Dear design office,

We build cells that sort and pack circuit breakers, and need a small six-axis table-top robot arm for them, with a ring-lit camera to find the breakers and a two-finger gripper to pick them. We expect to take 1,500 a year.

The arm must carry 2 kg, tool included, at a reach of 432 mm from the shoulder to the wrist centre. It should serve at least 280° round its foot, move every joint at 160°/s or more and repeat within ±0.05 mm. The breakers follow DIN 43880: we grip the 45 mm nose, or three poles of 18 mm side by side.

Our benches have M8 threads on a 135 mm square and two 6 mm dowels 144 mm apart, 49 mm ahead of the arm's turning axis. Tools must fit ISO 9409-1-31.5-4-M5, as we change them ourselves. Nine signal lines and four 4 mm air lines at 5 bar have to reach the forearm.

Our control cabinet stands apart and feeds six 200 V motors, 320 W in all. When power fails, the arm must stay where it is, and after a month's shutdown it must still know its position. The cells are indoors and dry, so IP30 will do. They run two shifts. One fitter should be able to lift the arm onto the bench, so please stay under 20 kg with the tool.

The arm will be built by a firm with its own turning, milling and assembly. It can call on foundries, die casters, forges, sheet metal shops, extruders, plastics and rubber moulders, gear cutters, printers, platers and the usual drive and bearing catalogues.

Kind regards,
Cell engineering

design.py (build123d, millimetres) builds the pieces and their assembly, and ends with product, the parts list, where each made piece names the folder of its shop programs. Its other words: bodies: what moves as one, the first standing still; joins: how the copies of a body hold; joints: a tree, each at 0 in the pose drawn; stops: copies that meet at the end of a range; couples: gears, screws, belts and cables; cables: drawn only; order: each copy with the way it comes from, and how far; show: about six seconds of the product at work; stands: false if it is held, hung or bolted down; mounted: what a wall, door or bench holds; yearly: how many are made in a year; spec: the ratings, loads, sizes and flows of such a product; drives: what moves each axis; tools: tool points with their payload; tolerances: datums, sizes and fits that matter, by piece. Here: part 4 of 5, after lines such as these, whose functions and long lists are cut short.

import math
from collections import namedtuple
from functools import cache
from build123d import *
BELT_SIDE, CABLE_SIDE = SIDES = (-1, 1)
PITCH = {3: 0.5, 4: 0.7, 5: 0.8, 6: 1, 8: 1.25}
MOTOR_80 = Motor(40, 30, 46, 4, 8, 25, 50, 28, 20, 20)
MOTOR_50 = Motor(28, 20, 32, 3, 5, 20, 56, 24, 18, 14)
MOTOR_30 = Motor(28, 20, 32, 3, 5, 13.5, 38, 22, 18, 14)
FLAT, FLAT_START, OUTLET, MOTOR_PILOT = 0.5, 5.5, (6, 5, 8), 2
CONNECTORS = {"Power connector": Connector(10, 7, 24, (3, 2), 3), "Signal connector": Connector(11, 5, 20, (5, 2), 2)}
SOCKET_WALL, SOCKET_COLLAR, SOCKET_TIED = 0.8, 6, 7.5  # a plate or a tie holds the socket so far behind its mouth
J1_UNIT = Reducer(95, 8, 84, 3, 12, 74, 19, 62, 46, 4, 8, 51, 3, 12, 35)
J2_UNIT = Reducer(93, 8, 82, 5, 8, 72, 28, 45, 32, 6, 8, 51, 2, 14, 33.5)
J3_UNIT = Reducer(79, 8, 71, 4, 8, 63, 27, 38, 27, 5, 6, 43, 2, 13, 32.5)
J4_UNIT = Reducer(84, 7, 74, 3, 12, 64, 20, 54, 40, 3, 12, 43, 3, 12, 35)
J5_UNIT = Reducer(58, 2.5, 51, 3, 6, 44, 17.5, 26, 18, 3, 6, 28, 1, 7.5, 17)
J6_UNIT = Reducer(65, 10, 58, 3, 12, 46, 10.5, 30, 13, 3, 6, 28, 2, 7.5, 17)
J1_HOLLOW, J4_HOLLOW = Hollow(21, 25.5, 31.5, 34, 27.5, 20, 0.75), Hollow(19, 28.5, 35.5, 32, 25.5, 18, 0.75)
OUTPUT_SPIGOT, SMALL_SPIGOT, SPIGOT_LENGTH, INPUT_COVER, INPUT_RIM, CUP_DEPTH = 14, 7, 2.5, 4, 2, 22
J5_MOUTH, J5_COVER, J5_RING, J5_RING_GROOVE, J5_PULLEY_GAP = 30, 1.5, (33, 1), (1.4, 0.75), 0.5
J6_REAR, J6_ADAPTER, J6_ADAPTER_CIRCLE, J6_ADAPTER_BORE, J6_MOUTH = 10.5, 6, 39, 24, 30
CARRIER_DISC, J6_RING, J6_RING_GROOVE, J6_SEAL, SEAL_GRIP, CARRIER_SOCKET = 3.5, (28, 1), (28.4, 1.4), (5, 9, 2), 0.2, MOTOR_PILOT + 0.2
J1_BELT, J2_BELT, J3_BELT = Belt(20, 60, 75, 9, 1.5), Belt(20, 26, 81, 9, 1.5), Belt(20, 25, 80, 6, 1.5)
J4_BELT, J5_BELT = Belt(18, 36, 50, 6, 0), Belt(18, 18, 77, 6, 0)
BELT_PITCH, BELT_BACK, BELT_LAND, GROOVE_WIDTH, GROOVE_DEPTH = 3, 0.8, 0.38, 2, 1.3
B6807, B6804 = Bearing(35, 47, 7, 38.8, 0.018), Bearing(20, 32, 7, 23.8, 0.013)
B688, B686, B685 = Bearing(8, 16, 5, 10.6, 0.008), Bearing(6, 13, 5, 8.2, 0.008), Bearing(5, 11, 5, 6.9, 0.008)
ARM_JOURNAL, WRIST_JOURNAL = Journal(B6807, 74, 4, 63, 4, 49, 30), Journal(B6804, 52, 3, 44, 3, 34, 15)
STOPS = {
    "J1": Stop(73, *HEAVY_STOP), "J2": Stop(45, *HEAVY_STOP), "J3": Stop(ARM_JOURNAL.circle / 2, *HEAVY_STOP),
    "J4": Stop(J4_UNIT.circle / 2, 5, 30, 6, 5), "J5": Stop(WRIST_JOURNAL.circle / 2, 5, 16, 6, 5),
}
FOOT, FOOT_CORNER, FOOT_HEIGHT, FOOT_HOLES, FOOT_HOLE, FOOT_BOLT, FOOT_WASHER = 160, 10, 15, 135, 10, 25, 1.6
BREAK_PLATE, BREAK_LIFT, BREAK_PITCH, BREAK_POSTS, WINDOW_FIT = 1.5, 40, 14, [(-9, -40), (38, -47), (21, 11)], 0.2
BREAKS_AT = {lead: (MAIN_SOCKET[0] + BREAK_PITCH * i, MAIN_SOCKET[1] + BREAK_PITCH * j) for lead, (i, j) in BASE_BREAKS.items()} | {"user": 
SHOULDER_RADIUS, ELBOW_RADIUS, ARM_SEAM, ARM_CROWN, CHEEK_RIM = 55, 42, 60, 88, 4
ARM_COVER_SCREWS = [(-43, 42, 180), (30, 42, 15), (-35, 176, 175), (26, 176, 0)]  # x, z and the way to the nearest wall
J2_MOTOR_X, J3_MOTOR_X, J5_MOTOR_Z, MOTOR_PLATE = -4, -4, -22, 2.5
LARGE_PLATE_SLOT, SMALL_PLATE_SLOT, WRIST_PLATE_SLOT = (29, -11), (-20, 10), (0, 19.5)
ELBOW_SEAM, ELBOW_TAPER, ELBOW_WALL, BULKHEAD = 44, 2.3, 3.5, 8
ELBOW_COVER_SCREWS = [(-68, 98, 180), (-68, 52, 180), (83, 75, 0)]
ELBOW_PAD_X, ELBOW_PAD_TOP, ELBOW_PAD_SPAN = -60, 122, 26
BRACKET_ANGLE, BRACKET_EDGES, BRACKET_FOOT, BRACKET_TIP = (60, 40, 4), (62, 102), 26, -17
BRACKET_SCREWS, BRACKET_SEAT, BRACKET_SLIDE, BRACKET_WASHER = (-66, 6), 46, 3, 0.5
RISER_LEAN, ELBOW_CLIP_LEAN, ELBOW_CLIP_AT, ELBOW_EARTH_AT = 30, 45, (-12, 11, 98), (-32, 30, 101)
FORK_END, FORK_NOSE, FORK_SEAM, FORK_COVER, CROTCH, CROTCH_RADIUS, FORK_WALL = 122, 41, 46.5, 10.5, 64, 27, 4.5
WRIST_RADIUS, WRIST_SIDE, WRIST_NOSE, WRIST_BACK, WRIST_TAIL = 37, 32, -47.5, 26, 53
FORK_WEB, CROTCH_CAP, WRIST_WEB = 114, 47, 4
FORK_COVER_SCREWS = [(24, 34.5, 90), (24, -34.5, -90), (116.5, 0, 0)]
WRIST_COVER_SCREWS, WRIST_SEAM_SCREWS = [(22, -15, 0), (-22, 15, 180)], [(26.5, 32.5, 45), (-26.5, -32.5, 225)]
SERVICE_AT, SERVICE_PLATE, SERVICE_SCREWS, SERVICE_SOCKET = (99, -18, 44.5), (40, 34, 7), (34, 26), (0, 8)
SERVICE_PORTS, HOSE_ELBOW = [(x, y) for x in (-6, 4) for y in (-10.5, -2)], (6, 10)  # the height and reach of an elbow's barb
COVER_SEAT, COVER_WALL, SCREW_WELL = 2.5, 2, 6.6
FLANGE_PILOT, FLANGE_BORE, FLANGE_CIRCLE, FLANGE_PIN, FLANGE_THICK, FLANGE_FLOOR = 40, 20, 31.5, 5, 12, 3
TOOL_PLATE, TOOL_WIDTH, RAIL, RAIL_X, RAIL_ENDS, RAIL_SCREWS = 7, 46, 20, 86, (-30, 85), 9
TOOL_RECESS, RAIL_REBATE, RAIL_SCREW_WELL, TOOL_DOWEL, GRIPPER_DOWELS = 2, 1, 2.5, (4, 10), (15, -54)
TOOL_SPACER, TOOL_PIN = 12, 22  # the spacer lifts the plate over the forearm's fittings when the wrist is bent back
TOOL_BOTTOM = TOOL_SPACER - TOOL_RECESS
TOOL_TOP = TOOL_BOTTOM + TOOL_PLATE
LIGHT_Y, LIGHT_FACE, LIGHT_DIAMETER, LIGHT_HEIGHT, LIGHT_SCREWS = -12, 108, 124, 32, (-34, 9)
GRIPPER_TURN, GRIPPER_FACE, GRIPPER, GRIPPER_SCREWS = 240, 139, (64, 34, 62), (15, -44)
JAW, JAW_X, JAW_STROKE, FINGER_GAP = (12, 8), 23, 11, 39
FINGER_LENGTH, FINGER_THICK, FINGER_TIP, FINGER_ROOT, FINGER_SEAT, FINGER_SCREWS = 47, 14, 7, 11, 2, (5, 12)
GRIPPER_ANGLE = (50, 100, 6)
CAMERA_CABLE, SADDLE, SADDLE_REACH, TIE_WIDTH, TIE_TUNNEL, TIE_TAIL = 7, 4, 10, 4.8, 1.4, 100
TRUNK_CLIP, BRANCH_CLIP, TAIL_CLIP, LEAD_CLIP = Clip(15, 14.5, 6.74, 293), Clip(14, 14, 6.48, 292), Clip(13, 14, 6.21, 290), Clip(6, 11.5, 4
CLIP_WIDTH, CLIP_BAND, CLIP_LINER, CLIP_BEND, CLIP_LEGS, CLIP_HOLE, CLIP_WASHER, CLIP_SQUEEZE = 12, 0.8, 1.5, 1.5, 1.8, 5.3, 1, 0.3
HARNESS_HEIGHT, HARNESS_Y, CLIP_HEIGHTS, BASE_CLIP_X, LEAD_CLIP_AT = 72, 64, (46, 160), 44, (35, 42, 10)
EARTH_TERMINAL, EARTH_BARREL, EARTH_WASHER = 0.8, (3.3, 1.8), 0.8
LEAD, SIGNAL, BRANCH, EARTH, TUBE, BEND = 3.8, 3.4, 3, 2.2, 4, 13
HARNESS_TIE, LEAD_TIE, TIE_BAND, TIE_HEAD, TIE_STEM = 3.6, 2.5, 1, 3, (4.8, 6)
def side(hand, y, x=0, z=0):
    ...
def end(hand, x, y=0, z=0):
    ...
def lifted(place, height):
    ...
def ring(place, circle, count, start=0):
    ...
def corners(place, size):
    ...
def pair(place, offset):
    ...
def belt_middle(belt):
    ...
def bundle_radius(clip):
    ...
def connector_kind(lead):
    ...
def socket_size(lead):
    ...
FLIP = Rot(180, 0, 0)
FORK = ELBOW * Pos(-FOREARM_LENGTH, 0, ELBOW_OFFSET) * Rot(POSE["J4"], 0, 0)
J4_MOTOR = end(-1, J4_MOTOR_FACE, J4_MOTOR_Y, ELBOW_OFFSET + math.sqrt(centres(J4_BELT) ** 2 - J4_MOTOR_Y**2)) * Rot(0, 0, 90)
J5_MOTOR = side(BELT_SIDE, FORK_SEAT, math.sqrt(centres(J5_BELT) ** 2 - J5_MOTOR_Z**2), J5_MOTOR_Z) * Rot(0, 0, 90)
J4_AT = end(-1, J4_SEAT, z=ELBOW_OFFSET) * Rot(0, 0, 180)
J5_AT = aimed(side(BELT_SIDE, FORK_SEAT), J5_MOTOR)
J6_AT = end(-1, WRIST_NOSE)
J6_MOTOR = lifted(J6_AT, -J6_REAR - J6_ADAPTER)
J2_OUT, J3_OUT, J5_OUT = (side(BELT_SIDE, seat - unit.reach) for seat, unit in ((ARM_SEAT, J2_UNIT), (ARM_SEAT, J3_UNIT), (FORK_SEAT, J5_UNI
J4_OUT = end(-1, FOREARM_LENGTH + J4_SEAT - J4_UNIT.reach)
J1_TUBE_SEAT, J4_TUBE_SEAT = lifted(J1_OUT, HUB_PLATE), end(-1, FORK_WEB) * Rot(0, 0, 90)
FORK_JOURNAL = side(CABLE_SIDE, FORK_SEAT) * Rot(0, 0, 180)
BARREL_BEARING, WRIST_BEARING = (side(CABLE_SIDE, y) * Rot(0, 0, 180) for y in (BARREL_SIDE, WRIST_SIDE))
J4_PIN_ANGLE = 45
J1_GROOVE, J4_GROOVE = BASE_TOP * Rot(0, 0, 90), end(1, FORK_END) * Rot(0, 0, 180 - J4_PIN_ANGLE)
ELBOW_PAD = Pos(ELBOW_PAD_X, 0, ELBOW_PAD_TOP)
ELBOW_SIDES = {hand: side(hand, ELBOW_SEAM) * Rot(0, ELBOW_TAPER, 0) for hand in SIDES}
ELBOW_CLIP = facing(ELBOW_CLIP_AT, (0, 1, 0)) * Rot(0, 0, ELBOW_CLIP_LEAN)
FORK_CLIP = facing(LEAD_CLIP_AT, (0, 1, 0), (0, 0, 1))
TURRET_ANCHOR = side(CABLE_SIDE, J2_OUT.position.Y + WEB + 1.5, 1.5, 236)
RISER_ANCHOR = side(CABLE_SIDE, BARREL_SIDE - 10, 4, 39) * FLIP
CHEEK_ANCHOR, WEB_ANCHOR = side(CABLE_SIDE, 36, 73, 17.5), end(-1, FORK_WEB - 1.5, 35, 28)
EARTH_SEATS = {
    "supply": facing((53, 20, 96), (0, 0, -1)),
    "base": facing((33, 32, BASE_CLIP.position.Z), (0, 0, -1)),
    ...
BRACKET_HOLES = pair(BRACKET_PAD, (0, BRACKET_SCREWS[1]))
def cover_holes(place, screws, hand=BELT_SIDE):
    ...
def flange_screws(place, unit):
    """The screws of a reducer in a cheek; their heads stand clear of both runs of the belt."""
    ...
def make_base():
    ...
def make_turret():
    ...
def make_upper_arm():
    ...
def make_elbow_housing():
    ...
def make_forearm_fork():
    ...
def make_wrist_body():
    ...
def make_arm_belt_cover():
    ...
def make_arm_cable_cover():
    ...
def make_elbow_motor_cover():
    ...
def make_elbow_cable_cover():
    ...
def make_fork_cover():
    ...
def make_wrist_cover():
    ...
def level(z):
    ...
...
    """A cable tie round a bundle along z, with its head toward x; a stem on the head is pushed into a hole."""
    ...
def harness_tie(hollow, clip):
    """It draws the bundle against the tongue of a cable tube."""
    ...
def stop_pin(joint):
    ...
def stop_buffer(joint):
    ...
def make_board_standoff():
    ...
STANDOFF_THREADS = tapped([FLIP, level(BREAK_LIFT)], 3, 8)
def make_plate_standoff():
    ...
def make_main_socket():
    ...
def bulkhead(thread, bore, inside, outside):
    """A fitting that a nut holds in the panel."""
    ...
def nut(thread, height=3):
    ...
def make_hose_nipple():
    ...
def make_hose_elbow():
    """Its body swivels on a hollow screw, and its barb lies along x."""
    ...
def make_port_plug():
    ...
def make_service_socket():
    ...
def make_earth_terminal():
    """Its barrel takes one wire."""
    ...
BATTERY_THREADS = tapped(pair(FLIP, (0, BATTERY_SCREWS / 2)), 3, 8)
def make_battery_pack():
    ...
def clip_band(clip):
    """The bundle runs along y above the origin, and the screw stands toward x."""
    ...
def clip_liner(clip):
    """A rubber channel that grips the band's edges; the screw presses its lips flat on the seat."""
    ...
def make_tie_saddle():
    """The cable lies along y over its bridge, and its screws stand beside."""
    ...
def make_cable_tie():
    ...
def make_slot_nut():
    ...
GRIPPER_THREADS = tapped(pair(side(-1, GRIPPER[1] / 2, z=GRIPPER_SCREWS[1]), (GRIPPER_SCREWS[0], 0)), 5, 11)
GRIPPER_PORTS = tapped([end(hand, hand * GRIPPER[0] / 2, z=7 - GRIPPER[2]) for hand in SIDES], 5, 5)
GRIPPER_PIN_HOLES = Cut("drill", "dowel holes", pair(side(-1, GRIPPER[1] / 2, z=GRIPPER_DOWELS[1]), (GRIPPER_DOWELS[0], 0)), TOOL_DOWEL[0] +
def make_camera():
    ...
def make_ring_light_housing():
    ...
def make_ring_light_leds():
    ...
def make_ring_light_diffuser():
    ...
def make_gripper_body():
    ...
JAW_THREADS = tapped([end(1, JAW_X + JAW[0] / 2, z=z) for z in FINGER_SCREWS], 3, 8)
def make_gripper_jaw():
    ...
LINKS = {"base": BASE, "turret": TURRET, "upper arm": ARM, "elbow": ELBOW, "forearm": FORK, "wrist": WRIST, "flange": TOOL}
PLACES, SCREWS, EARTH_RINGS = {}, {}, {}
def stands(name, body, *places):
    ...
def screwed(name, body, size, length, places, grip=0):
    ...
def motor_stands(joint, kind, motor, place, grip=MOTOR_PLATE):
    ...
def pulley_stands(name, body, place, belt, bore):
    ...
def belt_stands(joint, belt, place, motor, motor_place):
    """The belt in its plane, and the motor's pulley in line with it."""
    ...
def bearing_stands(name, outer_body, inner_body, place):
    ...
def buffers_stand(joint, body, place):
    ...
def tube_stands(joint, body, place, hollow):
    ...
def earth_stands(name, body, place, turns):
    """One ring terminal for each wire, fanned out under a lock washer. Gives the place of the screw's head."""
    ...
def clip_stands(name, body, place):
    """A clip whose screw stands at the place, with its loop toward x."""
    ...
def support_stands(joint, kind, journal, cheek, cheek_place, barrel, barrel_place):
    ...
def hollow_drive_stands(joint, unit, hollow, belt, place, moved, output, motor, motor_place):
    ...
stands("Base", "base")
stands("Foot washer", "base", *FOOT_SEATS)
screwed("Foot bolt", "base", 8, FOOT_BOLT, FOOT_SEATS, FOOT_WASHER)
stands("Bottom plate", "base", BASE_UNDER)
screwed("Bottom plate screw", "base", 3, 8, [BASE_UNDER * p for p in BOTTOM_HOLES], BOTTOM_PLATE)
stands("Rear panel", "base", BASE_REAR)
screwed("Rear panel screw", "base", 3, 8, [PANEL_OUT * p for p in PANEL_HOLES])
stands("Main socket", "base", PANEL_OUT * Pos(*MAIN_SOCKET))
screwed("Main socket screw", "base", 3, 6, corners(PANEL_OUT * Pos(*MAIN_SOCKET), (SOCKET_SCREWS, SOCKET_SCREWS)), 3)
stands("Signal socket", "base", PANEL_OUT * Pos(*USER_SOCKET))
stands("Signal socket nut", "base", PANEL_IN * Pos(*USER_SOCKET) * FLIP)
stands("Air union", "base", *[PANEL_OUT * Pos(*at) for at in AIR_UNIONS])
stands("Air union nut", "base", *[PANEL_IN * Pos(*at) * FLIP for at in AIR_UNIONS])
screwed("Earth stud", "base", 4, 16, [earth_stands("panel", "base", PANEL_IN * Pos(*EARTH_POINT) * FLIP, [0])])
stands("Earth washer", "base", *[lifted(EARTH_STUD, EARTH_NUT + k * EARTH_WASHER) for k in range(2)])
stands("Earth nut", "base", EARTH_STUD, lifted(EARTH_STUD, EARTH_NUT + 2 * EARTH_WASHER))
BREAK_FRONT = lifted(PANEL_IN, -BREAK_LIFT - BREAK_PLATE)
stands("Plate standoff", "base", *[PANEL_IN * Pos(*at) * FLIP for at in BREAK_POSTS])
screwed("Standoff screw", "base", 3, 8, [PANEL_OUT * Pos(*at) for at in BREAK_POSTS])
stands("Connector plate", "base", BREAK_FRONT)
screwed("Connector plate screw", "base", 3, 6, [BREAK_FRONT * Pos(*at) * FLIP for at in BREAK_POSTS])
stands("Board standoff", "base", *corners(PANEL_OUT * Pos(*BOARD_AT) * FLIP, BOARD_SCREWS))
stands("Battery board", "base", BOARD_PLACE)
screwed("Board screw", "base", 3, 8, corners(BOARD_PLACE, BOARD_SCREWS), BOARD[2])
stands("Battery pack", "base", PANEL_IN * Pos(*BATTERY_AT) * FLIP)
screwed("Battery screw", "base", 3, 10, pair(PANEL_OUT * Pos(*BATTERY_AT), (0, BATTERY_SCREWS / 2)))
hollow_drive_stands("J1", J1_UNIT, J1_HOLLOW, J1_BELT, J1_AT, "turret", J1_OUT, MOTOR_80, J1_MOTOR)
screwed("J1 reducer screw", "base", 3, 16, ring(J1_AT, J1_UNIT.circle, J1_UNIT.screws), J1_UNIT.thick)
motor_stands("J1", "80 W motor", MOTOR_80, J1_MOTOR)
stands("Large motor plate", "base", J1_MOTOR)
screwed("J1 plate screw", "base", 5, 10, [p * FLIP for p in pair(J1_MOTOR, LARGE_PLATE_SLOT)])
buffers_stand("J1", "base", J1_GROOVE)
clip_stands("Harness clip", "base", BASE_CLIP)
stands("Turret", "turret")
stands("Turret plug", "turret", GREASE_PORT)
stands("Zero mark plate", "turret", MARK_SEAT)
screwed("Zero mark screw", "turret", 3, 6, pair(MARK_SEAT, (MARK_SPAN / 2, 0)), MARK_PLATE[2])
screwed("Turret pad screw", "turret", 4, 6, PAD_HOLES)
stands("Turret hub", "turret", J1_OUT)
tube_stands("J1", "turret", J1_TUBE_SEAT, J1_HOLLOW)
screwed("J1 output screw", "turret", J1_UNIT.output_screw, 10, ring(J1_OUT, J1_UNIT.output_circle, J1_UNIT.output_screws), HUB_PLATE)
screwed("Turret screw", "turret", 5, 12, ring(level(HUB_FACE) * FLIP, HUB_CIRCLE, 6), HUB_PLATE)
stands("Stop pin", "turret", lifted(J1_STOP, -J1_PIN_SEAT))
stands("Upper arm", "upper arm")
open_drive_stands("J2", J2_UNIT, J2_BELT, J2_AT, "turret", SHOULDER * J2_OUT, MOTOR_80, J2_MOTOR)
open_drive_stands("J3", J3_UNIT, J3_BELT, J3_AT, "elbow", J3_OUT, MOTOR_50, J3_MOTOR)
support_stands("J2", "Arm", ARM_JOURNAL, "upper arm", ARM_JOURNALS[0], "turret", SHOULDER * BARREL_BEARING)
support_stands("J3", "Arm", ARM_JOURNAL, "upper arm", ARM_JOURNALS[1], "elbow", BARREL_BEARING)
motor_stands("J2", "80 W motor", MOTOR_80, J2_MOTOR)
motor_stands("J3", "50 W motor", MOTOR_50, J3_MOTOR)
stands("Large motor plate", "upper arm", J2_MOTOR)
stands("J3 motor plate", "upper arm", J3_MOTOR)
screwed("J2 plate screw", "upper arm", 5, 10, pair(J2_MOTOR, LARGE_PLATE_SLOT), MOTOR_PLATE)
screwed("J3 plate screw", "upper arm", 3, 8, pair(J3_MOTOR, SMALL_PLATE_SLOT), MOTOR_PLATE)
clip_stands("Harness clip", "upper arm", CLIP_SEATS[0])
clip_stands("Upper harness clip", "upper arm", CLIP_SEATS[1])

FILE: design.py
for hand, arm_cover, elbow_cover in ((BELT_SIDE, "Arm belt cover", "Elbow motor cover"), (CABLE_SIDE, "Arm cable cover", "Elbow cable cover")):
    stands(arm_cover, "upper arm", side(hand, ARM_SEAM))
    stands(elbow_cover, "elbow", ELBOW_SIDES[hand])
    stands("Fork cover", "forearm", side(hand, FORK_SEAM))
    screwed("Cover screw", "upper arm", 3, 8, cover_holes(side(hand, ARM_SEAM), ARM_COVER_SCREWS, hand), COVER_SEAT)
    screwed("Cover screw", "elbow", 3, 8, cover_holes(ELBOW_SIDES[hand], ELBOW_COVER_SCREWS, hand), COVER_SEAT)
    screwed("Cover screw", "forearm", 3, 8, cover_holes(side(hand, FORK_SEAM), FORK_COVER_SCREWS), COVER_SEAT)

# Elbow with J4
TIE_X, TIE_Z = ELBOW_PAD_X - SADDLE_REACH, ELBOW_PAD_TOP + SADDLE + CAMERA_CABLE / 2
stands("Elbow housing", "elbow")
hollow_drive_stands("J4", J4_UNIT, J4_HOLLOW, J4_BELT, J4_AT, "forearm", J4_OUT, MOTOR_50, J4_MOTOR)
screwed("J4 reducer screw", "elbow", 3, 12, ring(J4_AT, J4_UNIT.circle, J4_UNIT.screws), J4_UNIT.thick)
stands("J4 stop pin", "elbow", *ring(lifted(J4_AT, -BULKHEAD), J4_UNIT.circle, 1, J4_PIN_ANGLE))
motor_stands("J4", "50 W motor", MOTOR_50, J4_MOTOR, BRACKET_ANGLE[2])
stands("J4 motor bracket", "elbow")
stands("J4 plate washer", "elbow", *[lifted(place, BRACKET_ANGLE[2]) for place in BRACKET_HOLES])
screwed("J4 plate screw", "elbow", 3, 12, BRACKET_HOLES, BRACKET_ANGLE[2] + BRACKET_WASHER)
stands("Tie saddle", "elbow", Pos(TIE_X, 0, ELBOW_PAD_TOP))
screwed("Saddle screw", "elbow", 4, 10, pair(ELBOW_PAD, (0, ELBOW_PAD_SPAN / 2)), SADDLE)
stands("Cable tie", "elbow", Pos(TIE_X, 0, ELBOW_PAD_TOP))
clip_stands("Elbow harness clip", "elbow", ELBOW_CLIP)

# Forearm with J5
SERVICE = Pos(*SERVICE_AT)
stands("Forearm fork", "forearm")
tube_stands("J4", "forearm", J4_TUBE_SEAT, J4_HOLLOW)
screwed("J4 output screw", "forearm", 3, 10, ring(end(-1, FORK_WEB), J4_UNIT.output_circle, J4_UNIT.output_screws))
buffers_stand("J4", "forearm", J4_GROOVE)
stands("Crotch cap", "forearm", end(-1, CROTCH + 4.2))
stands("J5 reducer housing", "forearm", J5_AT)
stands("J5 reducer output", "wrist", lifted(J5_OUT, J5_UNIT.reach))
stands("J5 wave generator", "J5 input", J5_AT)
stands("J5 input shaft", "J5 input", J5_AT)
bearing_stands("Pilot bearing", "wrist", "J5 input", FORK * lifted(J5_AT, J5_PILOT))
bearing_stands("J5 input bearing", "forearm", "J5 input", FORK * lifted(J5_AT, J5_BEARING))
stands("J5 O-ring", "forearm", lifted(J5_AT, J5_UNIT.thick - J5_RING_GROOVE[1] / 2))
stands("J5 input cover", "forearm", J5_AT)
screwed("J5 reducer screw", "forearm", 3, 10, flange_screws(J5_AT, J5_UNIT), J5_COVER_TOP)
screwed("J5 output screw", "wrist", 3, 8, ring(J5_OUT * FLIP, J5_UNIT.output_circle, J5_UNIT.output_screws), WRIST_WEB)
pulley_stands("J5 input pulley", "J5 input", lifted(J5_AT, J5_PULLEY), J5_BELT, MOTOR_30.shaft)
belt_stands("J5", J5_BELT, lifted(J5_AT, J5_PULLEY + belt_middle(J5_BELT)), MOTOR_30, J5_MOTOR)
support_stands("J5", "Wrist", WRIST_JOURNAL, "forearm", FORK_JOURNAL, "wrist", WRIST_BEARING)
motor_stands("J5", "30 W motor", MOTOR_30, J5_MOTOR)
stands("J5 motor plate", "forearm", J5_MOTOR)
screwed("J5 plate screw", "forearm", 3, 8, pair(J5_MOTOR, WRIST_PLATE_SLOT), MOTOR_PLATE)
stands("Service plate", "forearm", SERVICE)
screwed("Service plate screw", "forearm", 3, 12, corners(SERVICE * SERVICE_TOP, SERVICE_SCREWS))
stands("Service socket", "forearm", SERVICE * SERVICE_TOP * Pos(*SERVICE_SOCKET))
stands("Hose nipple", "forearm", *[SERVICE * Pos(*port) * FLIP for port in SERVICE_PORTS])
stands("Hose elbow", "forearm", *[SERVICE * SERVICE_TOP * Pos(*port) * Rot(0, 0, turn) for port, turn in zip(SERVICE_PORTS, (-50, 90))])
stands("Port plug", "forearm", *[SERVICE * SERVICE_TOP * Pos(*port) for port in SERVICE_PORTS[2:]])
clip_stands("J6 lead clip", "forearm", FORK_CLIP)

# Wrist with J6
stands("Wrist body", "wrist")
stands("Wrist cover", "wrist", end(1, 0))
screwed("Wrist cover screw", "wrist", 3, 8, cover_holes(end(1, WRIST_BACK), WRIST_COVER_SCREWS) + cover_holes(end(1, 0), WRIST_SEAM_SCREWS), COVER_SEAT)
stands("J6 reducer housing", "wrist", J6_AT)
stands("J6 reducer output", "flange", level(-FLANGE_THICK - J6_UNIT.reach))
stands("J6 wave generator", "J6 rotor", J6_AT)
screwed("J6 reducer screw", "wrist", 3, 16, ring(J6_AT, J6_UNIT.circle, J6_UNIT.screws), J6_UNIT.thick)
stands("J6 motor adapter", "wrist", J6_MOTOR)
stands("J6 seal carrier", "wrist", J6_MOTOR)
stands("J6 shaft seal", "wrist", lifted(J6_MOTOR, CARRIER_SOCKET))
stands("J6 O-ring", "wrist", lifted(J6_MOTOR, J6_RING_HEIGHT))
motor_stands("J6", "30 W motor", MOTOR_30, J6_MOTOR, J6_ADAPTER - 3.2)
screwed("J6 adapter screw", "wrist", 3, 10, ring(J6_MOTOR * FLIP, J6_ADAPTER_CIRCLE, 2, 90))
stands("Tool flange", "flange")
screwed("J6 output screw", "flange", 3, 8, ring(level(FLANGE_FLOOR - FLANGE_THICK), J6_UNIT.output_circle, J6_UNIT.output_screws))

# Earth points, with the way that each wire leaves
for name, turns in (("supply", [0]), ("base", [40, 0]), ("turret", [200, 160]), ("upper arm", [0, -45]), ("elbow", [20, -25]), ("forearm", [0])):
    body = name if name in LINKS else "base"
    screwed("Earth screw", body, 4, 8, [earth_stands(name, body, EARTH_SEATS[name], turns)])


def frame_rounds(motor):
    return [(i * (motor.frame / 2 - motor.screw), j * (motor.frame / 2 - motor.screw), motor.screw) for i in SIDES for j in SIDES]


def tie_stands(name, body, place, rounds, sockets):
    """A tie round the given circles and sockets. Each socket has its x, y and turn, and whether its plug looks up or down."""
    stands(name, body, place)
    TIED[name], IN_TIE[name] = list(rounds), []
    for lead, (x, y, turn, hand) in sockets.items():
        seat = Pos(x, y) * Rot(0, 0, turn)
        TIED[name] += [(round(p.position.X, 3), round(p.position.Y, 3), 0) for p in corners(seat, socket_size(lead))]
        PLUGS[lead] = body, lifted(place * seat * Rot(0, 90 - 90 * hand, 0), SOCKET_TIED)
        stands(connector_kind(lead), *PLUGS[lead])
        IN_TIE[name].append(f"{connector_kind(lead)}-{len(PLACES[connector_kind(lead)])}")


# Every connector is held: in the plate behind the rear panel, or by a tie to the clipped harness, the J4 motor or the fork.
# The socket is on the live side, and z points to the plug
TIED, IN_TIE = {}, {}
PLUGS = {lead: ("base", lifted(BREAK_FRONT * Pos(*at) * FLIP, SOCKET_COLLAR)) for lead, at in BREAKS_AT.items()}
for lead, (body, place) in PLUGS.items():
    stands(f"Panel {connector_kind(lead).lower()}", body, place)
(POWER_WIDE, POWER_HIGH), (SIGNAL_WIDE, SIGNAL_HIGH) = ([size / 2 for size in socket_size(lead)] for lead in ("power", "signal"))
TRUNK, UNDER_MOTOR, ON_STEM = bundle_radius(TRUNK_CLIP), MOTOR_50.frame / 2, TIE_HEAD + TIE_BAND
tie_stands("Arm connector tie", "upper arm", Pos(0, HARNESS_Y, 100) * Rot(0, 0, 90), [(0, 0, TRUNK)], {
    "J2 power": (0, TRUNK + POWER_HIGH, 0, -1), "J2 encoder": (TRUNK + SIGNAL_HIGH, SIGNAL_WIDE, -90, -1),
    "J3 power": (0, -TRUNK - POWER_HIGH, 180, 1), "J3 encoder": (TRUNK + SIGNAL_HIGH, -SIGNAL_WIDE, -90, 1),
})
tie_stands("J4 connector tie", "elbow", lifted(J4_MOTOR, 6 - MOTOR_50.winding), frame_rounds(MOTOR_50), {
    "J4 power": (UNDER_MOTOR + POWER_HIGH, POWER_WIDE, -90, 1), "J4 encoder": (UNDER_MOTOR + SIGNAL_HIGH, -SIGNAL_WIDE, -90, -1),
})
tie_stands("J5 connector tie", "forearm", lifted(WEB_ANCHOR, ON_STEM + SIGNAL_WIDE) * Rot(0, 90, 0), [], {
    "J5 power": (-SIGNAL_WIDE - POWER_HIGH, 0, 90, -1), "J5 encoder": (0, SIGNAL_HIGH, 0, -1), "service": (0, -SIGNAL_HIGH, 180, -1),
})
tie_stands("J6 connector tie", "forearm", lifted(CHEEK_ANCHOR, ON_STEM + SIGNAL_WIDE) * Rot(0, 90, 0), [], {"J6 power": (0, -POWER_HIGH - SIGNAL_HIGH, 180, -1), "J6 encoder": (0, 0, 0, -1)})
# The harness is tied in the turret and above J3, so that the wires which branch off there don't move with J2 and J3.
TURRET_TIE = lifted(TURRET_ANCHOR, ON_STEM + TRUNK) * Rot(90, 0, -90)
RISER_TIE = lifted(RISER_ANCHOR, ON_STEM + bundle_radius(BRANCH_CLIP)) * Rot(90, 0, -90) * Rot(-RISER_LEAN, 0, 0)
tie_stands("Turret harness tie", "turret", TURRET_TIE, [(0, 0, TRUNK)], {})
tie_stands("Elbow harness tie", "elbow", RISER_TIE, [(0, 0, bundle_radius(BRANCH_CLIP))], {})
# The J6 leads are tied to their motor just beside the outlets.
for name, outlet, hand, gauge, rounds in zip(("J6 power lead tie", "J6 encoder lead tie"), outlets(MOTOR_30), SIDES, (LEAD, BRANCH), (frame_rounds(MOTOR_30), [(0, 0, MOTOR_30.frame / 2 - 0.3)])):
    x, y, z = outlet.position
    tie_stands(name, "wrist", lifted(J6_MOTOR, z + hand * (OUTLET[2] / 2 + 2)) * Rot(0, 0, 90), rounds + [(y, -x, gauge / 2)], {})

# Tool
LIGHT, RAIL_PLACE = Pos(RAIL_X, LIGHT_Y, LIGHT_FACE), Pos(RAIL_X, 0, TOOL_TOP - RAIL_REBATE + RAIL / 2)
ANGLE_PLACE = level(TOOL_TOP) * Rot(0, 0, GRIPPER_TURN)
HAND = Rot(0, 0, GRIPPER_TURN) * Pos(0, GRIPPER_ANGLE[2] + GRIPPER[1] / 2 - ANGLE_HEEL, GRIPPER_FACE)
stands("Tool spacer", "flange")
stands("Tool pin", "flange", Pos(FLANGE_CIRCLE / 2, 0, TOOL_TOP - 1 - TOOL_PIN))
stands("Tool plate", "flange", level(TOOL_BOTTOM))
stands("Tool dowel", "flange", *ring(level(TOOL_SPACER + 0.5), FLANGE_CIRCLE, 2, 90), *[lifted(HAND * hole, GRIPPER_ANGLE[2]) * FLIP for hole in GRIPPER_PIN_HOLES.places])
stands("Gripper bracket", "flange", ANGLE_PLACE)
screwed("Tool screw", "flange", 5, 18 + TOOL_SPACER, ring(level(TOOL_TOP), FLANGE_CIRCLE, 4, 45), GRIPPER_ANGLE[2])
stands("Camera rail", "flange", RAIL_PLACE)
stands("Slot nut", "flange", *[p for face in (FLIP, Pos(0, LIGHT_Y)) for p in pair(lifted(RAIL_PLACE * face, RAIL / 2 - 1.8), (0, RAIL_SCREWS))])
screwed("Rail screw", "flange", 4, 8, pair(Pos(RAIL_X, 0, TOOL_BOTTOM + RAIL_SCREW_WELL) * FLIP, (0, RAIL_SCREWS)))
stands("Camera bracket", "flange", LIGHT)
for name, size, holes in zip(("Camera bracket screw", "Camera screw", "Light screw"), (4, 3, 3), CAMERA_BRACKET_HOLES):
    screwed(name, "flange", size, 8, [LIGHT * p for p in holes.places])
for name in ("Camera", "Ring light housing", "Ring light LEDs", "Ring light diffuser"):
    stands(name, "flange", LIGHT)
stands("Gripper body", "flange", HAND)
stands("Hose nipple", "flange", *[HAND * port for port in GRIPPER_PORTS.places])
screwed("Gripper screw", "flange", 5, 16, [HAND * p for p in GRIPPER_THREADS.places], GRIPPER_ANGLE[2])
for body, jaw in zip(("left jaw", "right jaw"), ring(HAND, -2 * JAW_STROKE, 2)):
    stands("Gripper jaw", body, jaw)
    stands("Finger", body, jaw * side(-1, -FINGER_THICK / 2, JAW_X + JAW[0] / 2))
    screwed("Finger screw", body, 3, 16, [jaw * p for p in JAW_THREADS.places], FINGER_ROOT)


BUTTON_SCREWS = ("Zero mark screw", "Turret pad screw", "J3 reducer screw", "J4 motor screw", "J5 reducer screw", "J5 motor screw", "J5 plate screw", "Rail screw")


def copies(name, piece=None):
    piece = (button_screw if name in BUTTON_SCREWS else cap_screw)(*SCREWS[name]) if piece is None else piece
    return [place * piece for _, place in PLACES[name]]


if __name__ == "__main__":
    assembly = Compound(children=[
        *copies("Base", make_base()),  # Base
        *copies("Foot washer", sleeve(8.4, 16, FOOT_WASHER)),  # Foot washer
        *copies("Foot bolt"),  # Foot bolt
        *copies("Bottom plate", make_bottom_plate()),  # Bottom plate
        *copies("Bottom plate screw"),  # Bottom plate screw
        *copies("Rear panel", make_rear_panel()),  # Rear panel
        *copies("Rear panel screw"),  # Rear panel screw
        *copies("Main socket", make_main_socket()),  # Main socket
        *copies("Main socket screw"),  # Main socket screw
        *copies("Signal socket", bulkhead(12, 8, 14, 12)),  # Signal socket
        *copies("Signal socket nut", nut(12)),  # Signal socket nut
        *copies("Air union", bulkhead(10, 4, 16, 12)),  # Air union
        *copies("Air union nut", nut(10)),  # Air union nut
        *copies("Earth terminal", make_earth_terminal()),  # Earth terminal
        *copies("Earth washer", sleeve(4.3, 8, EARTH_WASHER)),  # Earth washer
        *copies("Earth screw"),  # Earth screw
        *copies("Earth stud"),  # Earth stud
        *copies("Earth nut", nut(4, 3.2)),  # Earth nut
        *copies("Board standoff", make_board_standoff()),  # Board standoff
        *copies("Battery board", make_battery_board()),  # Battery board
        *copies("Board screw"),  # Board screw
        *copies("Battery pack", make_battery_pack()),  # Battery pack
        *copies("Battery screw"),  # Battery screw
        *copies("Plate standoff", make_plate_standoff()),  # Plate standoff
        *copies("Standoff screw"),  # Standoff screw
        *copies("Connector plate", make_connector_plate()),  # Connector plate
        *copies("Connector plate screw"),  # Connector plate screw
        *copies("Panel power connector", panel_connector(CONNECTORS["Power connector"])),  # Panel power connector
        *copies("Panel signal connector", panel_connector(CONNECTORS["Signal connector"])),  # Panel signal connector
        *copies("J1 reducer housing", hollow_housing(J1_UNIT, J1_HOLLOW)),  # J1 reducer housing
        *copies("J1 reducer output", hollow_output(J1_UNIT, J1_HOLLOW)),  # J1 reducer output
        *copies("J1 wave generator", hollow_input(J1_UNIT, J1_HOLLOW)),  # J1 wave generator
        *copies("J1 hollow pulley", make_j1_hollow_pulley()),  # J1 hollow pulley
        *copies("J1 pulley screw"),  # J1 pulley screw
        *copies("J1 belt", toothed_belt(J1_BELT)),  # J1 belt
        *copies("J1 motor pulley", pulley(J1_BELT.motor, J1_BELT, MOTOR_80.shaft)),  # J1 motor pulley
        *copies("Pulley set screw", set_screw(3, 4)),  # Pulley set screw
        *copies("J1 reducer screw"),  # J1 reducer screw
        *copies("80 W motor stator", motor_stator(MOTOR_80)),  # 80 W motor stator
        *copies("80 W motor brake", motor_brake(MOTOR_80)),  # 80 W motor brake
        *copies("80 W motor encoder", motor_encoder(MOTOR_80)),  # 80 W motor encoder
        *copies("80 W motor rotor", motor_rotor(MOTOR_80)),  # 80 W motor rotor
        *copies("Power connector", connector(CONNECTORS["Power connector"])),  # Power connector
        *copies("Signal connector", connector(CONNECTORS["Signal connector"])),  # Signal connector
        *copies("J1 motor screw"),  # J1 motor screw
        *copies("Large motor plate", make_large_motor_plate()),  # Large motor plate
        *copies("J1 plate screw"),  # J1 plate screw
        *copies("Stop buffer", stop_buffer("J1")),  # Stop buffer
        *copies("Wrist stop buffer", stop_buffer("J4")),  # Wrist stop buffer
        *copies("Harness clip", clip_band(TRUNK_CLIP)),  # Harness clip
        *copies("Harness clip liner", clip_liner(TRUNK_CLIP)),  # Harness clip liner
        *copies("Upper harness clip", clip_band(BRANCH_CLIP)),  # Upper harness clip
        *copies("Upper harness clip liner", clip_liner(BRANCH_CLIP)),  # Upper harness clip liner
        *copies("Elbow harness clip", clip_band(TAIL_CLIP)),  # Elbow harness clip
        *copies("Elbow harness clip liner", clip_liner(TAIL_CLIP)),  # Elbow harness clip liner
        *copies("J6 lead clip", clip_band(LEAD_CLIP)),  # J6 lead clip
        *copies("J6 lead clip liner", clip_liner(LEAD_CLIP)),  # J6 lead clip liner
        *copies("Harness clip washer", sleeve(CLIP_HOLE, 10, CLIP_WASHER)),  # Harness clip washer
        *copies("Harness clip screw"),  # Harness clip screw
        *copies("Turret harness tie", drawn_tie(TIED["Turret harness tie"], stem=True)),  # Turret harness tie
        *copies("Elbow harness tie", drawn_tie(TIED["Elbow harness tie"], stem=True)),  # Elbow harness tie
        *copies("Arm connector tie", drawn_tie(TIED["Arm connector tie"])),  # Arm connector tie
        *copies("J4 connector tie", drawn_tie(TIED["J4 connector tie"])),  # J4 connector tie
        *copies("J5 connector tie", drawn_tie(TIED["J5 connector tie"], stem=True)),  # J5 connector tie
        *copies("J6 connector tie", drawn_tie(TIED["J6 connector tie"], stem=True)),  # J6 connector tie
        *copies("J6 power lead tie", drawn_tie(TIED["J6 power lead tie"], LEAD_TIE)),  # J6 power lead tie
        *copies("J6 encoder lead tie", drawn_tie(TIED["J6 encoder lead tie"], LEAD_TIE)),  # J6 encoder lead tie
        *copies("Turret", make_turret()),  # Turret
        *copies("Turret plug", set_screw(5, 5)),  # Turret plug
        *copies("Zero mark plate", make_zero_mark_plate()),  # Zero mark plate
        *copies("Zero mark screw"),  # Zero mark screw
        *copies("Turret pad screw"),  # Turret pad screw
        *copies("Turret hub", make_turret_hub()),  # Turret hub
        *copies("J1 cable tube", make_j1_cable_tube()),  # J1 cable tube
        *copies("Cable tube screw"),  # Cable tube screw
        *copies("J1 tube bush", tube_bush(J1_HOLLOW)),  # J1 tube bush
        *copies("J1 harness tie", harness_tie(J1_HOLLOW, TRUNK_CLIP)),  # J1 harness tie
        *copies("J1 output screw"),  # J1 output screw
        *copies("Turret screw"),  # Turret screw
        *copies("Stop pin", stop_pin("J1")),  # Stop pin
        *copies("Upper arm", make_upper_arm()),  # Upper arm
        *copies("J2 reducer housing", open_housing(J2_UNIT)),  # J2 reducer housing
        *copies("J2 reducer output", open_output(J2_UNIT)),  # J2 reducer output
        *copies("J2 wave generator", open_wave_generator(J2_UNIT)),  # J2 wave generator
        *copies("Input shaft", make_input_shaft()),  # Input shaft
        *copies("Pilot bearing outer ring", outer_ring(B685)),  # Pilot bearing outer ring
        *copies("Pilot bearing inner ring", inner_ring(B685)),  # Pilot bearing inner ring
        *copies("Input bearing outer ring", outer_ring(B688)),  # Input bearing outer ring
        *copies("Input bearing inner ring", inner_ring(B688)),  # Input bearing inner ring
        *copies("J2 O-ring", o_ring(cover_spigot(J2_UNIT) + 4, 1.5)),  # J2 O-ring
        *copies("J2 input cover", make_j2_input_cover()),  # J2 input cover
        *copies("J2 reducer screw"),  # J2 reducer screw
        *copies("J2 output screw"),  # J2 output screw
        *copies("J2 input pulley", pulley(J2_BELT.reducer, J2_BELT, B688.bore, 1)),  # J2 input pulley
        *copies("J2 belt", toothed_belt(J2_BELT)),  # J2 belt
        *copies("J2 motor pulley", pulley(J2_BELT.motor, J2_BELT, MOTOR_80.shaft)),  # J2 motor pulley

        *copies("J3 reducer housing", open_housing(J3_UNIT)),  # J3 reducer housing
        *copies("J3 reducer output", open_output(J3_UNIT)),  # J3 reducer output
        *copies("J3 wave generator", open_wave_generator(J3_UNIT)),  # J3 wave generator
        *copies("J3 O-ring", o_ring(cover_spigot(J3_UNIT) + 4, 1.5)),  # J3 O-ring
        *copies("J3 input cover", make_j3_input_cover()),  # J3 input cover
        *copies("J3 reducer screw"),  # J3 reducer screw
        *copies("J3 output screw"),  # J3 output screw
        *copies("J3 input pulley", pulley(J3_BELT.reducer, J3_BELT, B688.bore, 1)),  # J3 input pulley
        *copies("J3 belt", toothed_belt(J3_BELT)),  # J3 belt
        *copies("J3 motor pulley", pulley(J3_BELT.motor, J3_BELT, MOTOR_50.shaft)),  # J3 motor pulley
        *copies("Arm journal", make_arm_journal()),  # Arm journal
        *copies("J2 journal screw"),  # J2 journal screw
        *copies("Arm cable bush", cable_bush(ARM_JOURNAL)),  # Arm cable bush
        *copies("Arm bearing outer ring", outer_ring(B6807)),  # Arm bearing outer ring
        *copies("Arm bearing inner ring", inner_ring(B6807)),  # Arm bearing inner ring
        *copies("Arm wave washer", wave_washer(B6807)),  # Arm wave washer
        *copies("J3 journal screw"),  # J3 journal screw
        *copies("J2 motor screw"),  # J2 motor screw
        *copies("50 W motor stator", motor_stator(MOTOR_50)),  # 50 W motor stator
        *copies("50 W motor brake", motor_brake(MOTOR_50)),  # 50 W motor brake
        *copies("50 W motor encoder", motor_encoder(MOTOR_50)),  # 50 W motor encoder
        *copies("50 W motor rotor", motor_rotor(MOTOR_50)),  # 50 W motor rotor
        *copies("J3 motor screw"),  # J3 motor screw
        *copies("J3 motor plate", make_j3_motor_plate()),  # J3 motor plate
        *copies("J2 plate screw"),  # J2 plate screw
        *copies("J3 plate screw"),  # J3 plate screw
        *copies("Arm belt cover", make_arm_belt_cover()),  # Arm belt cover
        *copies("Elbow motor cover", make_elbow_motor_cover()),  # Elbow motor cover
        *copies("Fork cover", make_fork_cover()),  # Fork cover
        *copies("Cover screw"),  # Cover screw
        *copies("Arm cable cover", make_arm_cable_cover()),  # Arm cable cover
        *copies("Elbow cable cover", make_elbow_cable_cover()),  # Elbow cable cover
        *copies("Elbow housing", make_elbow_housing()),  # Elbow housing
        *copies("J4 reducer housing", hollow_housing(J4_UNIT, J4_HOLLOW)),  # J4 reducer housing
        *copies("J4 reducer output", hollow_output(J4_UNIT, J4_HOLLOW)),  # J4 reducer output
        *copies("J4 wave generator", hollow_input(J4_UNIT, J4_HOLLOW)),  # J4 wave generator
        *copies("J4 hollow pulley", make_j4_hollow_pulley()),  # J4 hollow pulley
        *copies("J4 pulley screw"),  # J4 pulley screw
        *copies("J4 belt", toothed_belt(J4_BELT)),  # J4 belt
        *copies("J4 motor pulley", pulley(J4_BELT.motor, J4_BELT, MOTOR_50.shaft)),  # J4 motor pulley
        *copies("J4 reducer screw"),  # J4 reducer screw
        *copies("J4 stop pin", stop_pin("J4")),  # J4 stop pin
        *copies("30 W motor stator", motor_stator(MOTOR_30)),  # 30 W motor stator
        *copies("30 W motor brake", motor_brake(MOTOR_30)),  # 30 W motor brake
        *copies("30 W motor encoder", motor_encoder(MOTOR_30)),  # 30 W motor encoder
        *copies("30 W motor rotor", motor_rotor(MOTOR_30)),  # 30 W motor rotor
        *copies("J4 motor screw"),  # J4 motor screw
        *copies("J4 motor bracket", make_j4_motor_bracket()),  # J4 motor bracket
        *copies("J4 plate washer", sleeve(3.2, 7, BRACKET_WASHER)),  # J4 plate washer
        *copies("J4 plate screw"),  # J4 plate screw
        *copies("Tie saddle", make_tie_saddle()),  # Tie saddle
        *copies("Saddle screw"),  # Saddle screw
        *copies("Cable tie", make_cable_tie()),  # Cable tie
        *copies("Forearm fork", make_forearm_fork()),  # Forearm fork
        *copies("J4 cable tube", make_j4_cable_tube()),  # J4 cable tube
        *copies("J4 tube bush", tube_bush(J4_HOLLOW)),  # J4 tube bush
        *copies("J4 harness tie", harness_tie(J4_HOLLOW, TAIL_CLIP)),  # J4 harness tie
        *copies("J4 output screw"),  # J4 output screw
        *copies("Crotch cap", make_crotch_cap()),  # Crotch cap
        *copies("J5 reducer housing", make_j5_reducer_housing()),  # J5 reducer housing
        *copies("J5 reducer output", open_output(J5_UNIT, SMALL_SPIGOT)),  # J5 reducer output
        *copies("J5 wave generator", make_j5_wave_generator()),  # J5 wave generator
        *copies("J5 input shaft", make_j5_input_shaft()),  # J5 input shaft
        *copies("J5 input bearing outer ring", outer_ring(B686)),  # J5 input bearing outer ring
        *copies("J5 input bearing inner ring", inner_ring(B686)),  # J5 input bearing inner ring
        *copies("J5 O-ring", o_ring(*J5_RING)),  # J5 O-ring
        *copies("J5 input cover", make_j5_input_cover()),  # J5 input cover
        *copies("J5 reducer screw"),  # J5 reducer screw
        *copies("J5 output screw"),  # J5 output screw
        *copies("J5 input pulley", pulley(J5_BELT.reducer, J5_BELT, MOTOR_30.shaft, 1)),  # J5 input pulley
        *copies("J5 belt", toothed_belt(J5_BELT)),  # J5 belt
        *copies("J5 motor pulley", pulley(J5_BELT.motor, J5_BELT, MOTOR_30.shaft)),  # J5 motor pulley
        *copies("Wrist journal", make_wrist_journal()),  # Wrist journal
        *copies("J5 journal screw"),  # J5 journal screw
        *copies("J5 stop pin", stop_pin("J5")),  # J5 stop pin
        *copies("Wrist cable bush", cable_bush(WRIST_JOURNAL)),  # Wrist cable bush
        *copies("Wrist bearing outer ring", outer_ring(B6804)),  # Wrist bearing outer ring
        *copies("Wrist bearing inner ring", inner_ring(B6804)),  # Wrist bearing inner ring
        *copies("Wrist wave washer", wave_washer(B6804)),  # Wrist wave washer
        *copies("J5 motor screw"),  # J5 motor screw
        *copies("J5 motor plate", make_j5_motor_plate()),  # J5 motor plate
        *copies("J5 plate screw"),  # J5 plate screw
        *copies("Service plate", make_service_plate()),  # Service plate
        *copies("Service plate screw"),  # Service plate screw
        *copies("Service socket", make_service_socket()),  # Service socket
        *copies("Hose nipple", make_hose_nipple()),  # Hose nipple
        *copies("Hose elbow", make_hose_elbow()),  # Hose elbow
        *copies("Port plug", make_port_plug()),  # Port plug
        *copies("Wrist body", make_wrist_body()),  # Wrist body
        *copies("Wrist cover", make_wrist_cover()),  # Wrist cover
        *copies("Wrist cover screw"),  # Wrist cover screw
        *copies("J6 reducer housing", make_j6_reducer_housing()),  # J6 reducer housing
        *copies("J6 reducer output", make_j6_reducer_output()),  # J6 reducer output
        *copies("J6 wave generator", make_j6_wave_generator()),  # J6 wave generator
        *copies("J6 reducer screw"),  # J6 reducer screw
        *copies("J6 motor adapter", make_j6_motor_adapter()),  # J6 motor adapter
        *copies("J6 seal carrier", make_j6_seal_carrier()),  # J6 seal carrier
        *copies("J6 shaft seal", make_j6_shaft_seal()),  # J6 shaft seal
        *copies("J6 O-ring", o_ring(*J6_RING)),  # J6 O-ring
        *copies("J6 motor screw"),  # J6 motor screw
        *copies("J6 adapter screw"),  # J6 adapter screw
        *copies("Tool flange", make_tool_flange()),  # Tool flange
        *copies("J6 output screw"),  # J6 output screw
        *copies("Tool spacer", make_tool_spacer()),  # Tool spacer
        *copies("Tool pin", pin(FLANGE_PIN, TOOL_PIN)),  # Tool pin
        *copies("Tool dowel", pin(*TOOL_DOWEL)),  # Tool dowel
        *copies("Tool plate", make_tool_plate()),  # Tool plate
        *copies("Gripper bracket", make_gripper_bracket()),  # Gripper bracket
        *copies("Tool screw"),  # Tool screw
        *copies("Camera rail", make_camera_rail()),  # Camera rail
        *copies("Slot nut", make_slot_nut()),  # Slot nut
        *copies("Rail screw"),  # Rail screw
        *copies("Camera bracket", make_camera_bracket()),  # Camera bracket
        *copies("Camera bracket screw"),  # Camera bracket screw
        *copies("Camera screw"),  # Camera screw
        *copies("Light screw"),  # Light screw
        *copies("Camera", make_camera()),  # Camera
        *copies("Ring light housing", make_ring_light_housing()),  # Ring light housing
        *copies("Ring light LEDs", make_ring_light_leds()),  # Ring light LEDs
        *copies("Ring light diffuser", make_ring_light_diffuser()),  # Ring light diffuser
        *copies("Gripper body", make_gripper_body()),  # Gripper body
        *copies("Gripper screw"),  # Gripper screw
        *copies("Gripper jaw", make_gripper_jaw()),  # Gripper jaw
        *copies("Finger", make_finger()),  # Finger
        *copies("Finger screw"),  # Finger screw
    ])


# ---- The product


def named(name, *numbers):
    return [f"{name}-{k}" for k in numbers or range(1, len(PLACES[name]) + 1)]


def place_of(copy):
    name, _, number = copy.rpartition("-")
    return PLACES[name][int(number) - 1][1]


def on(body, name):
    return [copy for copy, (carrier, _) in zip(named(name), PLACES[name]) if carrier == body]


def listed(vector):
    return [round(v, 5) for v in vector]


def point(place, *at):
    return (place * Pos(*at or (0, 0, 0))).position


def way(place, *along):
    return listed(point(place, *along or (0, 0, 1)) - point(place))


def bought(what, material, finish, grams, *holes, **more):
    threads = [{"male": False, "d": cut.size, "pitch": PITCH[cut.size], "from": listed(point(p)), "to": listed(point(p, 0, 0, -cut.depth))} for cut in holes for p in cut.places]
    return {"bought": what, "material": material, "finish": finish, "grams": grams, **({"threads": threads} if threads else {}), **more}


def thread(male, size, pitch, length):
    return [{"male": male, "d": size, "pitch": pitch, "from": [0, 0, 0], "to": [0, 0, length]}]


WHITE_PAINT, WHITE_PLASTIC, BLUE_PAINT = "#f1f0ea paint", "#f1f0ea plastic", "#3f74b5 paint"
# The castings are heat treated to T6 before they are machined, which has no step of its own
MADE = (
    ("aluminium A356", BLUE_PAINT, ["Base"]),
    ("aluminium A356", WHITE_PAINT, ["Turret", "Upper arm", "Elbow housing", "Forearm fork", "Wrist body"]),
    ("ABS", WHITE_PLASTIC, ["Arm belt cover", "Arm cable cover", "Elbow motor cover", "Elbow cable cover", "Fork cover", "Wrist cover"]),
    ("aluminium 6061-T6", "aluminium", ["Turret hub", "J2 input cover", "J3 input cover", "J5 input cover", "J1 hollow pulley", "J4 hollow pulley", "J1 cable tube", "J4 cable tube", "J6 motor adapter", "J6 seal carrier", "Service plate", "Tool spacer", "Tool plate", "Finger"]),
    ("aluminium 6063-T6", "aluminium", ["J4 motor bracket", "Camera rail", "Gripper bracket"]),
    ("aluminium 5052-H32", "aluminium", ["Camera bracket"]),
    ("steel C45", "blackened steel", ["Arm journal", "Wrist journal", "Input shaft", "J5 input shaft", "Tool flange"]),
    ("steel DC01", "zinc steel", ["Large motor plate", "J3 motor plate", "J5 motor plate", "Bottom plate", "Rear panel", "Connector plate", "Zero mark plate"]),
    ("FR4", "green plastic", ["Battery board"]),
)
DRY_SCREWS = ("Foot bolt", "Bottom plate screw", "Rear panel screw", "Earth screw", "Earth stud", "Board screw", "Battery screw", "Turret pad screw", "Cover screw", "Wrist cover screw")
BRIGHT_SCREWS = ("Earth screw", "Earth stud", "Cover screw", "Wrist cover screw")
PIECES = {name: {"folder": name.lower().replace(" ", "_"), "material": material, "finish": finish} for material, finish, names in MADE for name in names}
PIECES |= {name: {"bought": f"{'ISO7380' if name in BUTTON_SCREWS else 'ISO4762'} M{size}x{length}" + ", thread lock" * (name not in DRY_SCREWS)} for name, (size, length) in SCREWS.items()}
PIECES |= {name: PIECES[name] | {"finish": "zinc steel"} for name in BRIGHT_SCREWS}

for watts, torque, motor, grams in ((80, 0.25, MOTOR_80, (330, 90, 170, 40)), (50, 0.16, MOTOR_50, (200, 60, 80, 20)), (30, 0.095, MOTOR_30, (130, 40, 70, 20))):
    what = f"AC servo motor {watts} W, 200 V, {torque} N m, 6500 rpm at most, {motor.frame} mm frame, with 24 V spring brake {torque} N m and 17 bit absolute encoder"
    PIECES[f"{watts} W motor stator"] = bought(what, "steel", "black paint", grams[0], motor_threads(motor))
    PIECES[f"{watts} W motor rotor"] = bought(what, "steel", "bright steel", grams[1])
    PIECES[f"{watts} W motor brake"] = bought(what, "steel", "grey steel", grams[2])
    PIECES[f"{watts} W motor encoder"] = bought(what, "PBT-GF30", "white plastic", grams[3])

# joint: kind, size, ratio, rated torque, grams of housing, output and wave generator
REDUCERS = {
    "J1": ("hollow shaft", 20, 50, 25, (940, 275, 165), J1_UNIT, 1),
    "J2": ("housed", 20, 160, 40, (600, 300, 80), J2_UNIT, -1),
    "J3": ("housed", 17, 120, 24, (420, 210, 50), J3_UNIT, -1),
    "J4": ("hollow shaft", 17, 50, 16, (680, 200, 120), J4_UNIT, 1),
    "J5": ("flat", 11, 100, 5, (160, 55, 25), J5_UNIT, -1),
    "J6": ("flanged", 11, 100, 5, (270, 60, 20), J6_UNIT, 1),
}
for joint, (kind, size, ratio, torque, grams, unit, looks) in REDUCERS.items():
    what = f"strain wave reducer, {kind} unit size {size} with crossed roller bearing, {ratio} to 1, {torque} N m"
    hollow = {"J1": J1_HOLLOW, "J4": J4_HOLLOW}.get(joint)
    PIECES[f"{joint} reducer housing"] = bought(what, "alloy steel", "grey steel", grams[0])
    PIECES[f"{joint} reducer output"] = bought(what, "bearing steel", "bright steel", grams[1], output_threads(unit, looks))
    PIECES[f"{joint} wave generator"] = bought(what, "bearing steel", "bright steel", grams[2], *([input_threads(hollow)] if hollow else []))
PIECES["J6 reducer housing"] = bought(what, "alloy steel", "blackened steel", grams[0], J6_REAR_THREADS)

BELTS = {"J1": (J1_BELT, MOTOR_80, None), "J2": (J2_BELT, MOTOR_80, B688.bore), "J3": (J3_BELT, MOTOR_50, B688.bore), "J4": (J4_BELT, MOTOR_50, None), "J5": (J5_BELT, MOTOR_30, MOTOR_30.shaft)}
for joint, (belt, motor, input_bore) in BELTS.items():
    PIECES[f"{joint} belt"] = bought(f"timing belt HTD 3M, 3 mm pitch, {belt.width} wide, endless, {belt.teeth * BELT_PITCH} long, {belt.teeth} teeth", "rubber", "black rubber", round(belt.teeth * belt.width / 130), flexible=True)
    for role, teeth, bore, flanges in (("motor", belt.motor, motor.shaft, "two flanges"), ("input", belt.reducer, input_bore, "one flange")):
        if bore:
            PIECES[f"{joint} {role} pulley"] = bought(f"timing pulley HTD 3M without hub, {flanges}, {teeth} teeth, {belt.width} mm belt, bore {bore}", "aluminium 6061", "aluminium", round(teeth**2 * belt.width / 380), pulley_thread(teeth, belt, bore))

for part, grams in (("inner", 12), ("outer", 17)):
    PIECES[f"Arm bearing {part} ring"] = bought("thin section bearing 35 x 47 x 7, radial, C3, 3.3 kN", "bearing steel", "ground steel", grams)
    PIECES[f"Wrist bearing {part} ring"] = {"bought": "BEARING 6804"}
# The input shafts' bearings are pressed on, so they have C3 clearance; the seals of the 688 and the 686 keep the reducer's grease from the belt
for name, what, weights in (
    ("Input", "sealed ball bearing 688-2RS, 8 x 16 x 5, radial, C3, 1.25 kN", (1.5, 4.1)),
    ("J5 input", "sealed ball bearing 686-2RS, 6 x 13 x 5, radial, C3, 1.08 kN", (0.9, 2.9)),
    ("Pilot", "ball bearing 685-2Z, 5 x 11 x 5, radial, C3, 0.7 kN", (0.7, 2.1)),
):
    PIECES |= {f"{name} bearing {part} ring": bought(what, "bearing steel", "ground steel", grams) for part, grams in zip(("inner", "outer"), weights)}

RING_LIGHT, AIR_GRIPPER = "ring light 124 mm with white LEDs, 24 V 8 W", "pneumatic parallel gripper, double-acting cylinder with rack and pinion, bore 25, stroke 22, 65 N a jaw at 5 bar"
SIGNAL_SOCKET, AIR_UNION = "panel socket M12, 10 contacts, 30 V 1.5 A, with nut", "push-in bulkhead union for 4 mm tube, M10, with nut"
PIECES |= {
    **{name: bought(f"hardened dowel pin {STOPS[joint].pin} m6 x {STOPS[joint].length}, steel, ISO 8734", "bearing steel", "ground steel", grams) for name, joint, grams in (("Stop pin", "J1", 7), ("J4 stop pin", "J4", 4.5), ("J5 stop pin", "J5", 2.4))},
    "Power connector": bought("keyed latching wire-to-wire plug and socket, 6 contacts at 3 mm pitch, 600 V 5 A", "PBT-GF30", "black plastic", 3),
    "Signal connector": bought("keyed latching wire-to-wire plug and socket, 10 contacts at 2 mm pitch, 30 V 2 A", "PBT-GF30", "white plastic", 2),
    **{f"{joint} tube bush": bought(f"acetal push-on cable grommet for the end of a {hollow.tube} mm tube", "POM", "black plastic", 1) for joint, hollow in (("J1", J1_HOLLOW), ("J4", J4_HOLLOW))},
    **{f"{joint} harness tie": bought("cable tie 3.6 x 100", "PA6", "black plastic", 0.3) for joint in ("J1", "J4")},
    "Panel power connector": bought("keyed latching wire-to-wire plug and snap-in socket, 6 contacts at 3 mm pitch, 600 V 5 A", "PBT-GF30", "black plastic", 3),
    "Panel signal connector": bought("keyed latching wire-to-wire plug and snap-in socket, 10 contacts at 2 mm pitch, 30 V 2 A", "PBT-GF30", "white plastic", 2),
    **{f"{pack} connector tie": bought("cable tie 3.6 x 200, heat stabilised", "PA6", "black plastic", 0.6) for pack in ("Arm", "J4")},
    **{f"{name} tie": bought("push-mount cable tie 3.6 x 150, fir tree for a 4.8 mm hole", "PA6", "black plastic", 0.6) for name in ("Turret harness", "Elbow harness", "J5 connector", "J6 connector")},
    **{f"J6 {lead} lead tie": bought("cable tie 2.5 x 160, heat stabilised", "PA6", "black plastic", 0.4) for lead in ("power", "encoder")},
    "Plate standoff": bought(f"hexagon standoff M3 x {BREAK_LIFT}, female both ends", "brass", "nickel", 8, STANDOFF_THREADS),
    "Earth washer": bought("serrated lock washer M4, DIN 6798", "spring steel", "zinc steel", 0.2),
    "Foot washer": {"bought": "ISO7089 M8"},
    "Earth nut": {"bought": "ISO4032 M4", "finish": "zinc steel"},
    "J4 plate washer": {"bought": "ISO7089 M3"},
    "Harness clip washer": {"bought": "ISO7089 M5"},
    "Tool pin": {"bought": f"ISO2338 {FLANGE_PIN}x{TOOL_PIN}"},
    "Tool dowel": {"bought": "ISO2338 {}x{}".format(*TOOL_DOWEL)},
    "Pulley set screw": {"bought": "ISO4026 M3x4, thread lock"},
    "Turret plug": {"bought": "ISO4026 M5x5, thread lock"},
    "Board standoff": {"bought": "STANDOFF M3x10"},
    "J2 O-ring": {"bought": f"ORING {cover_spigot(J2_UNIT) + 4}x1.5"},
    "J3 O-ring": {"bought": f"ORING {cover_spigot(J3_UNIT) + 4}x1.5"},
    "J5 O-ring": {"bought": "ORING {}x{}".format(*J5_RING)},
    "J6 O-ring": {"bought": "ORING {}x{}".format(*J6_RING)},
    "J6 shaft seal": bought("rotary shaft seal {} x {} x {}, single lip without spring, NBR".format(*J6_SEAL), "rubber NBR", "green rubber", 0.2),
    "Stop buffer": bought("urethane buffer plug 10 x 6.3, 70 Shore D", "TPU", "black rubber", 0.6),
    "Wrist stop buffer": bought("urethane buffer plug 6 x 4.8, 70 Shore D", "TPU", "black rubber", 0.2),
    "Arm wave washer": bought("wave washer for a 47 mm bearing seat", "spring steel", "blackened steel", 1, flexible=True),
    "Wrist wave washer": bought("wave washer for a 32 mm bearing seat", "spring steel", "blackened steel", 0.7, flexible=True),
    "Arm cable bush": bought("nylon snap-in cable grommet for a 30 mm hole", "PA6", "black plastic", 1.8),
    "Wrist cable bush": bought("nylon snap-in cable grommet for a 15 mm hole", "PA6", "black plastic", 1),
    "Crotch cap": bought("bore sealing cap 47 x 4, NBR", "rubber NBR", "white rubber", 4),
    "Main socket": bought("circular flange socket, shell 36, 41 contacts, 250 V 5 A", "aluminium", "nickel", 95),
    "Signal socket": bought(SIGNAL_SOCKET, "brass", "nickel", 14, threads=thread(True, 12, 1, -14)),
    "Signal socket nut": bought(SIGNAL_SOCKET, "brass", "nickel", 2, threads=thread(False, 12, 1, 3)),
    "Air union": bought(AIR_UNION, "brass", "nickel", 12, threads=thread(True, 10, 1, -16)),
    "Air union nut": bought(AIR_UNION, "brass", "nickel", 2, threads=thread(False, 10, 1, 3)),
    "Hose nipple": bought("barbed nipple M5 for 4 mm tube, with thread sealant", "brass", "nickel", 1.5, threads=thread(True, 5, 0.8, -3)),
    "Hose elbow": bought("swivel barbed elbow M5 for 4 mm tube, with sealing rings", "brass", "nickel", 3, threads=thread(True, 5, 0.8, -3)),
    "Port plug": bought("blanking plug M5, with thread sealant", "brass", "nickel", 1.3, threads=thread(True, 5, 0.8, -3)),
    "Service socket": bought("rectangular signal socket, 10 contacts, 30 V 1.5 A", "PBT-GF30", "black plastic", 3),
    "Earth terminal": bought("crimp ring terminal M4 for one wire of 1.5 mm2", "copper", "tin", 0.8),
    "Battery pack": bought("encoder backup battery, lithium primary 3.6 V 2.4 Ah, in its holder", "PP", "black plastic", 26, BATTERY_THREADS),
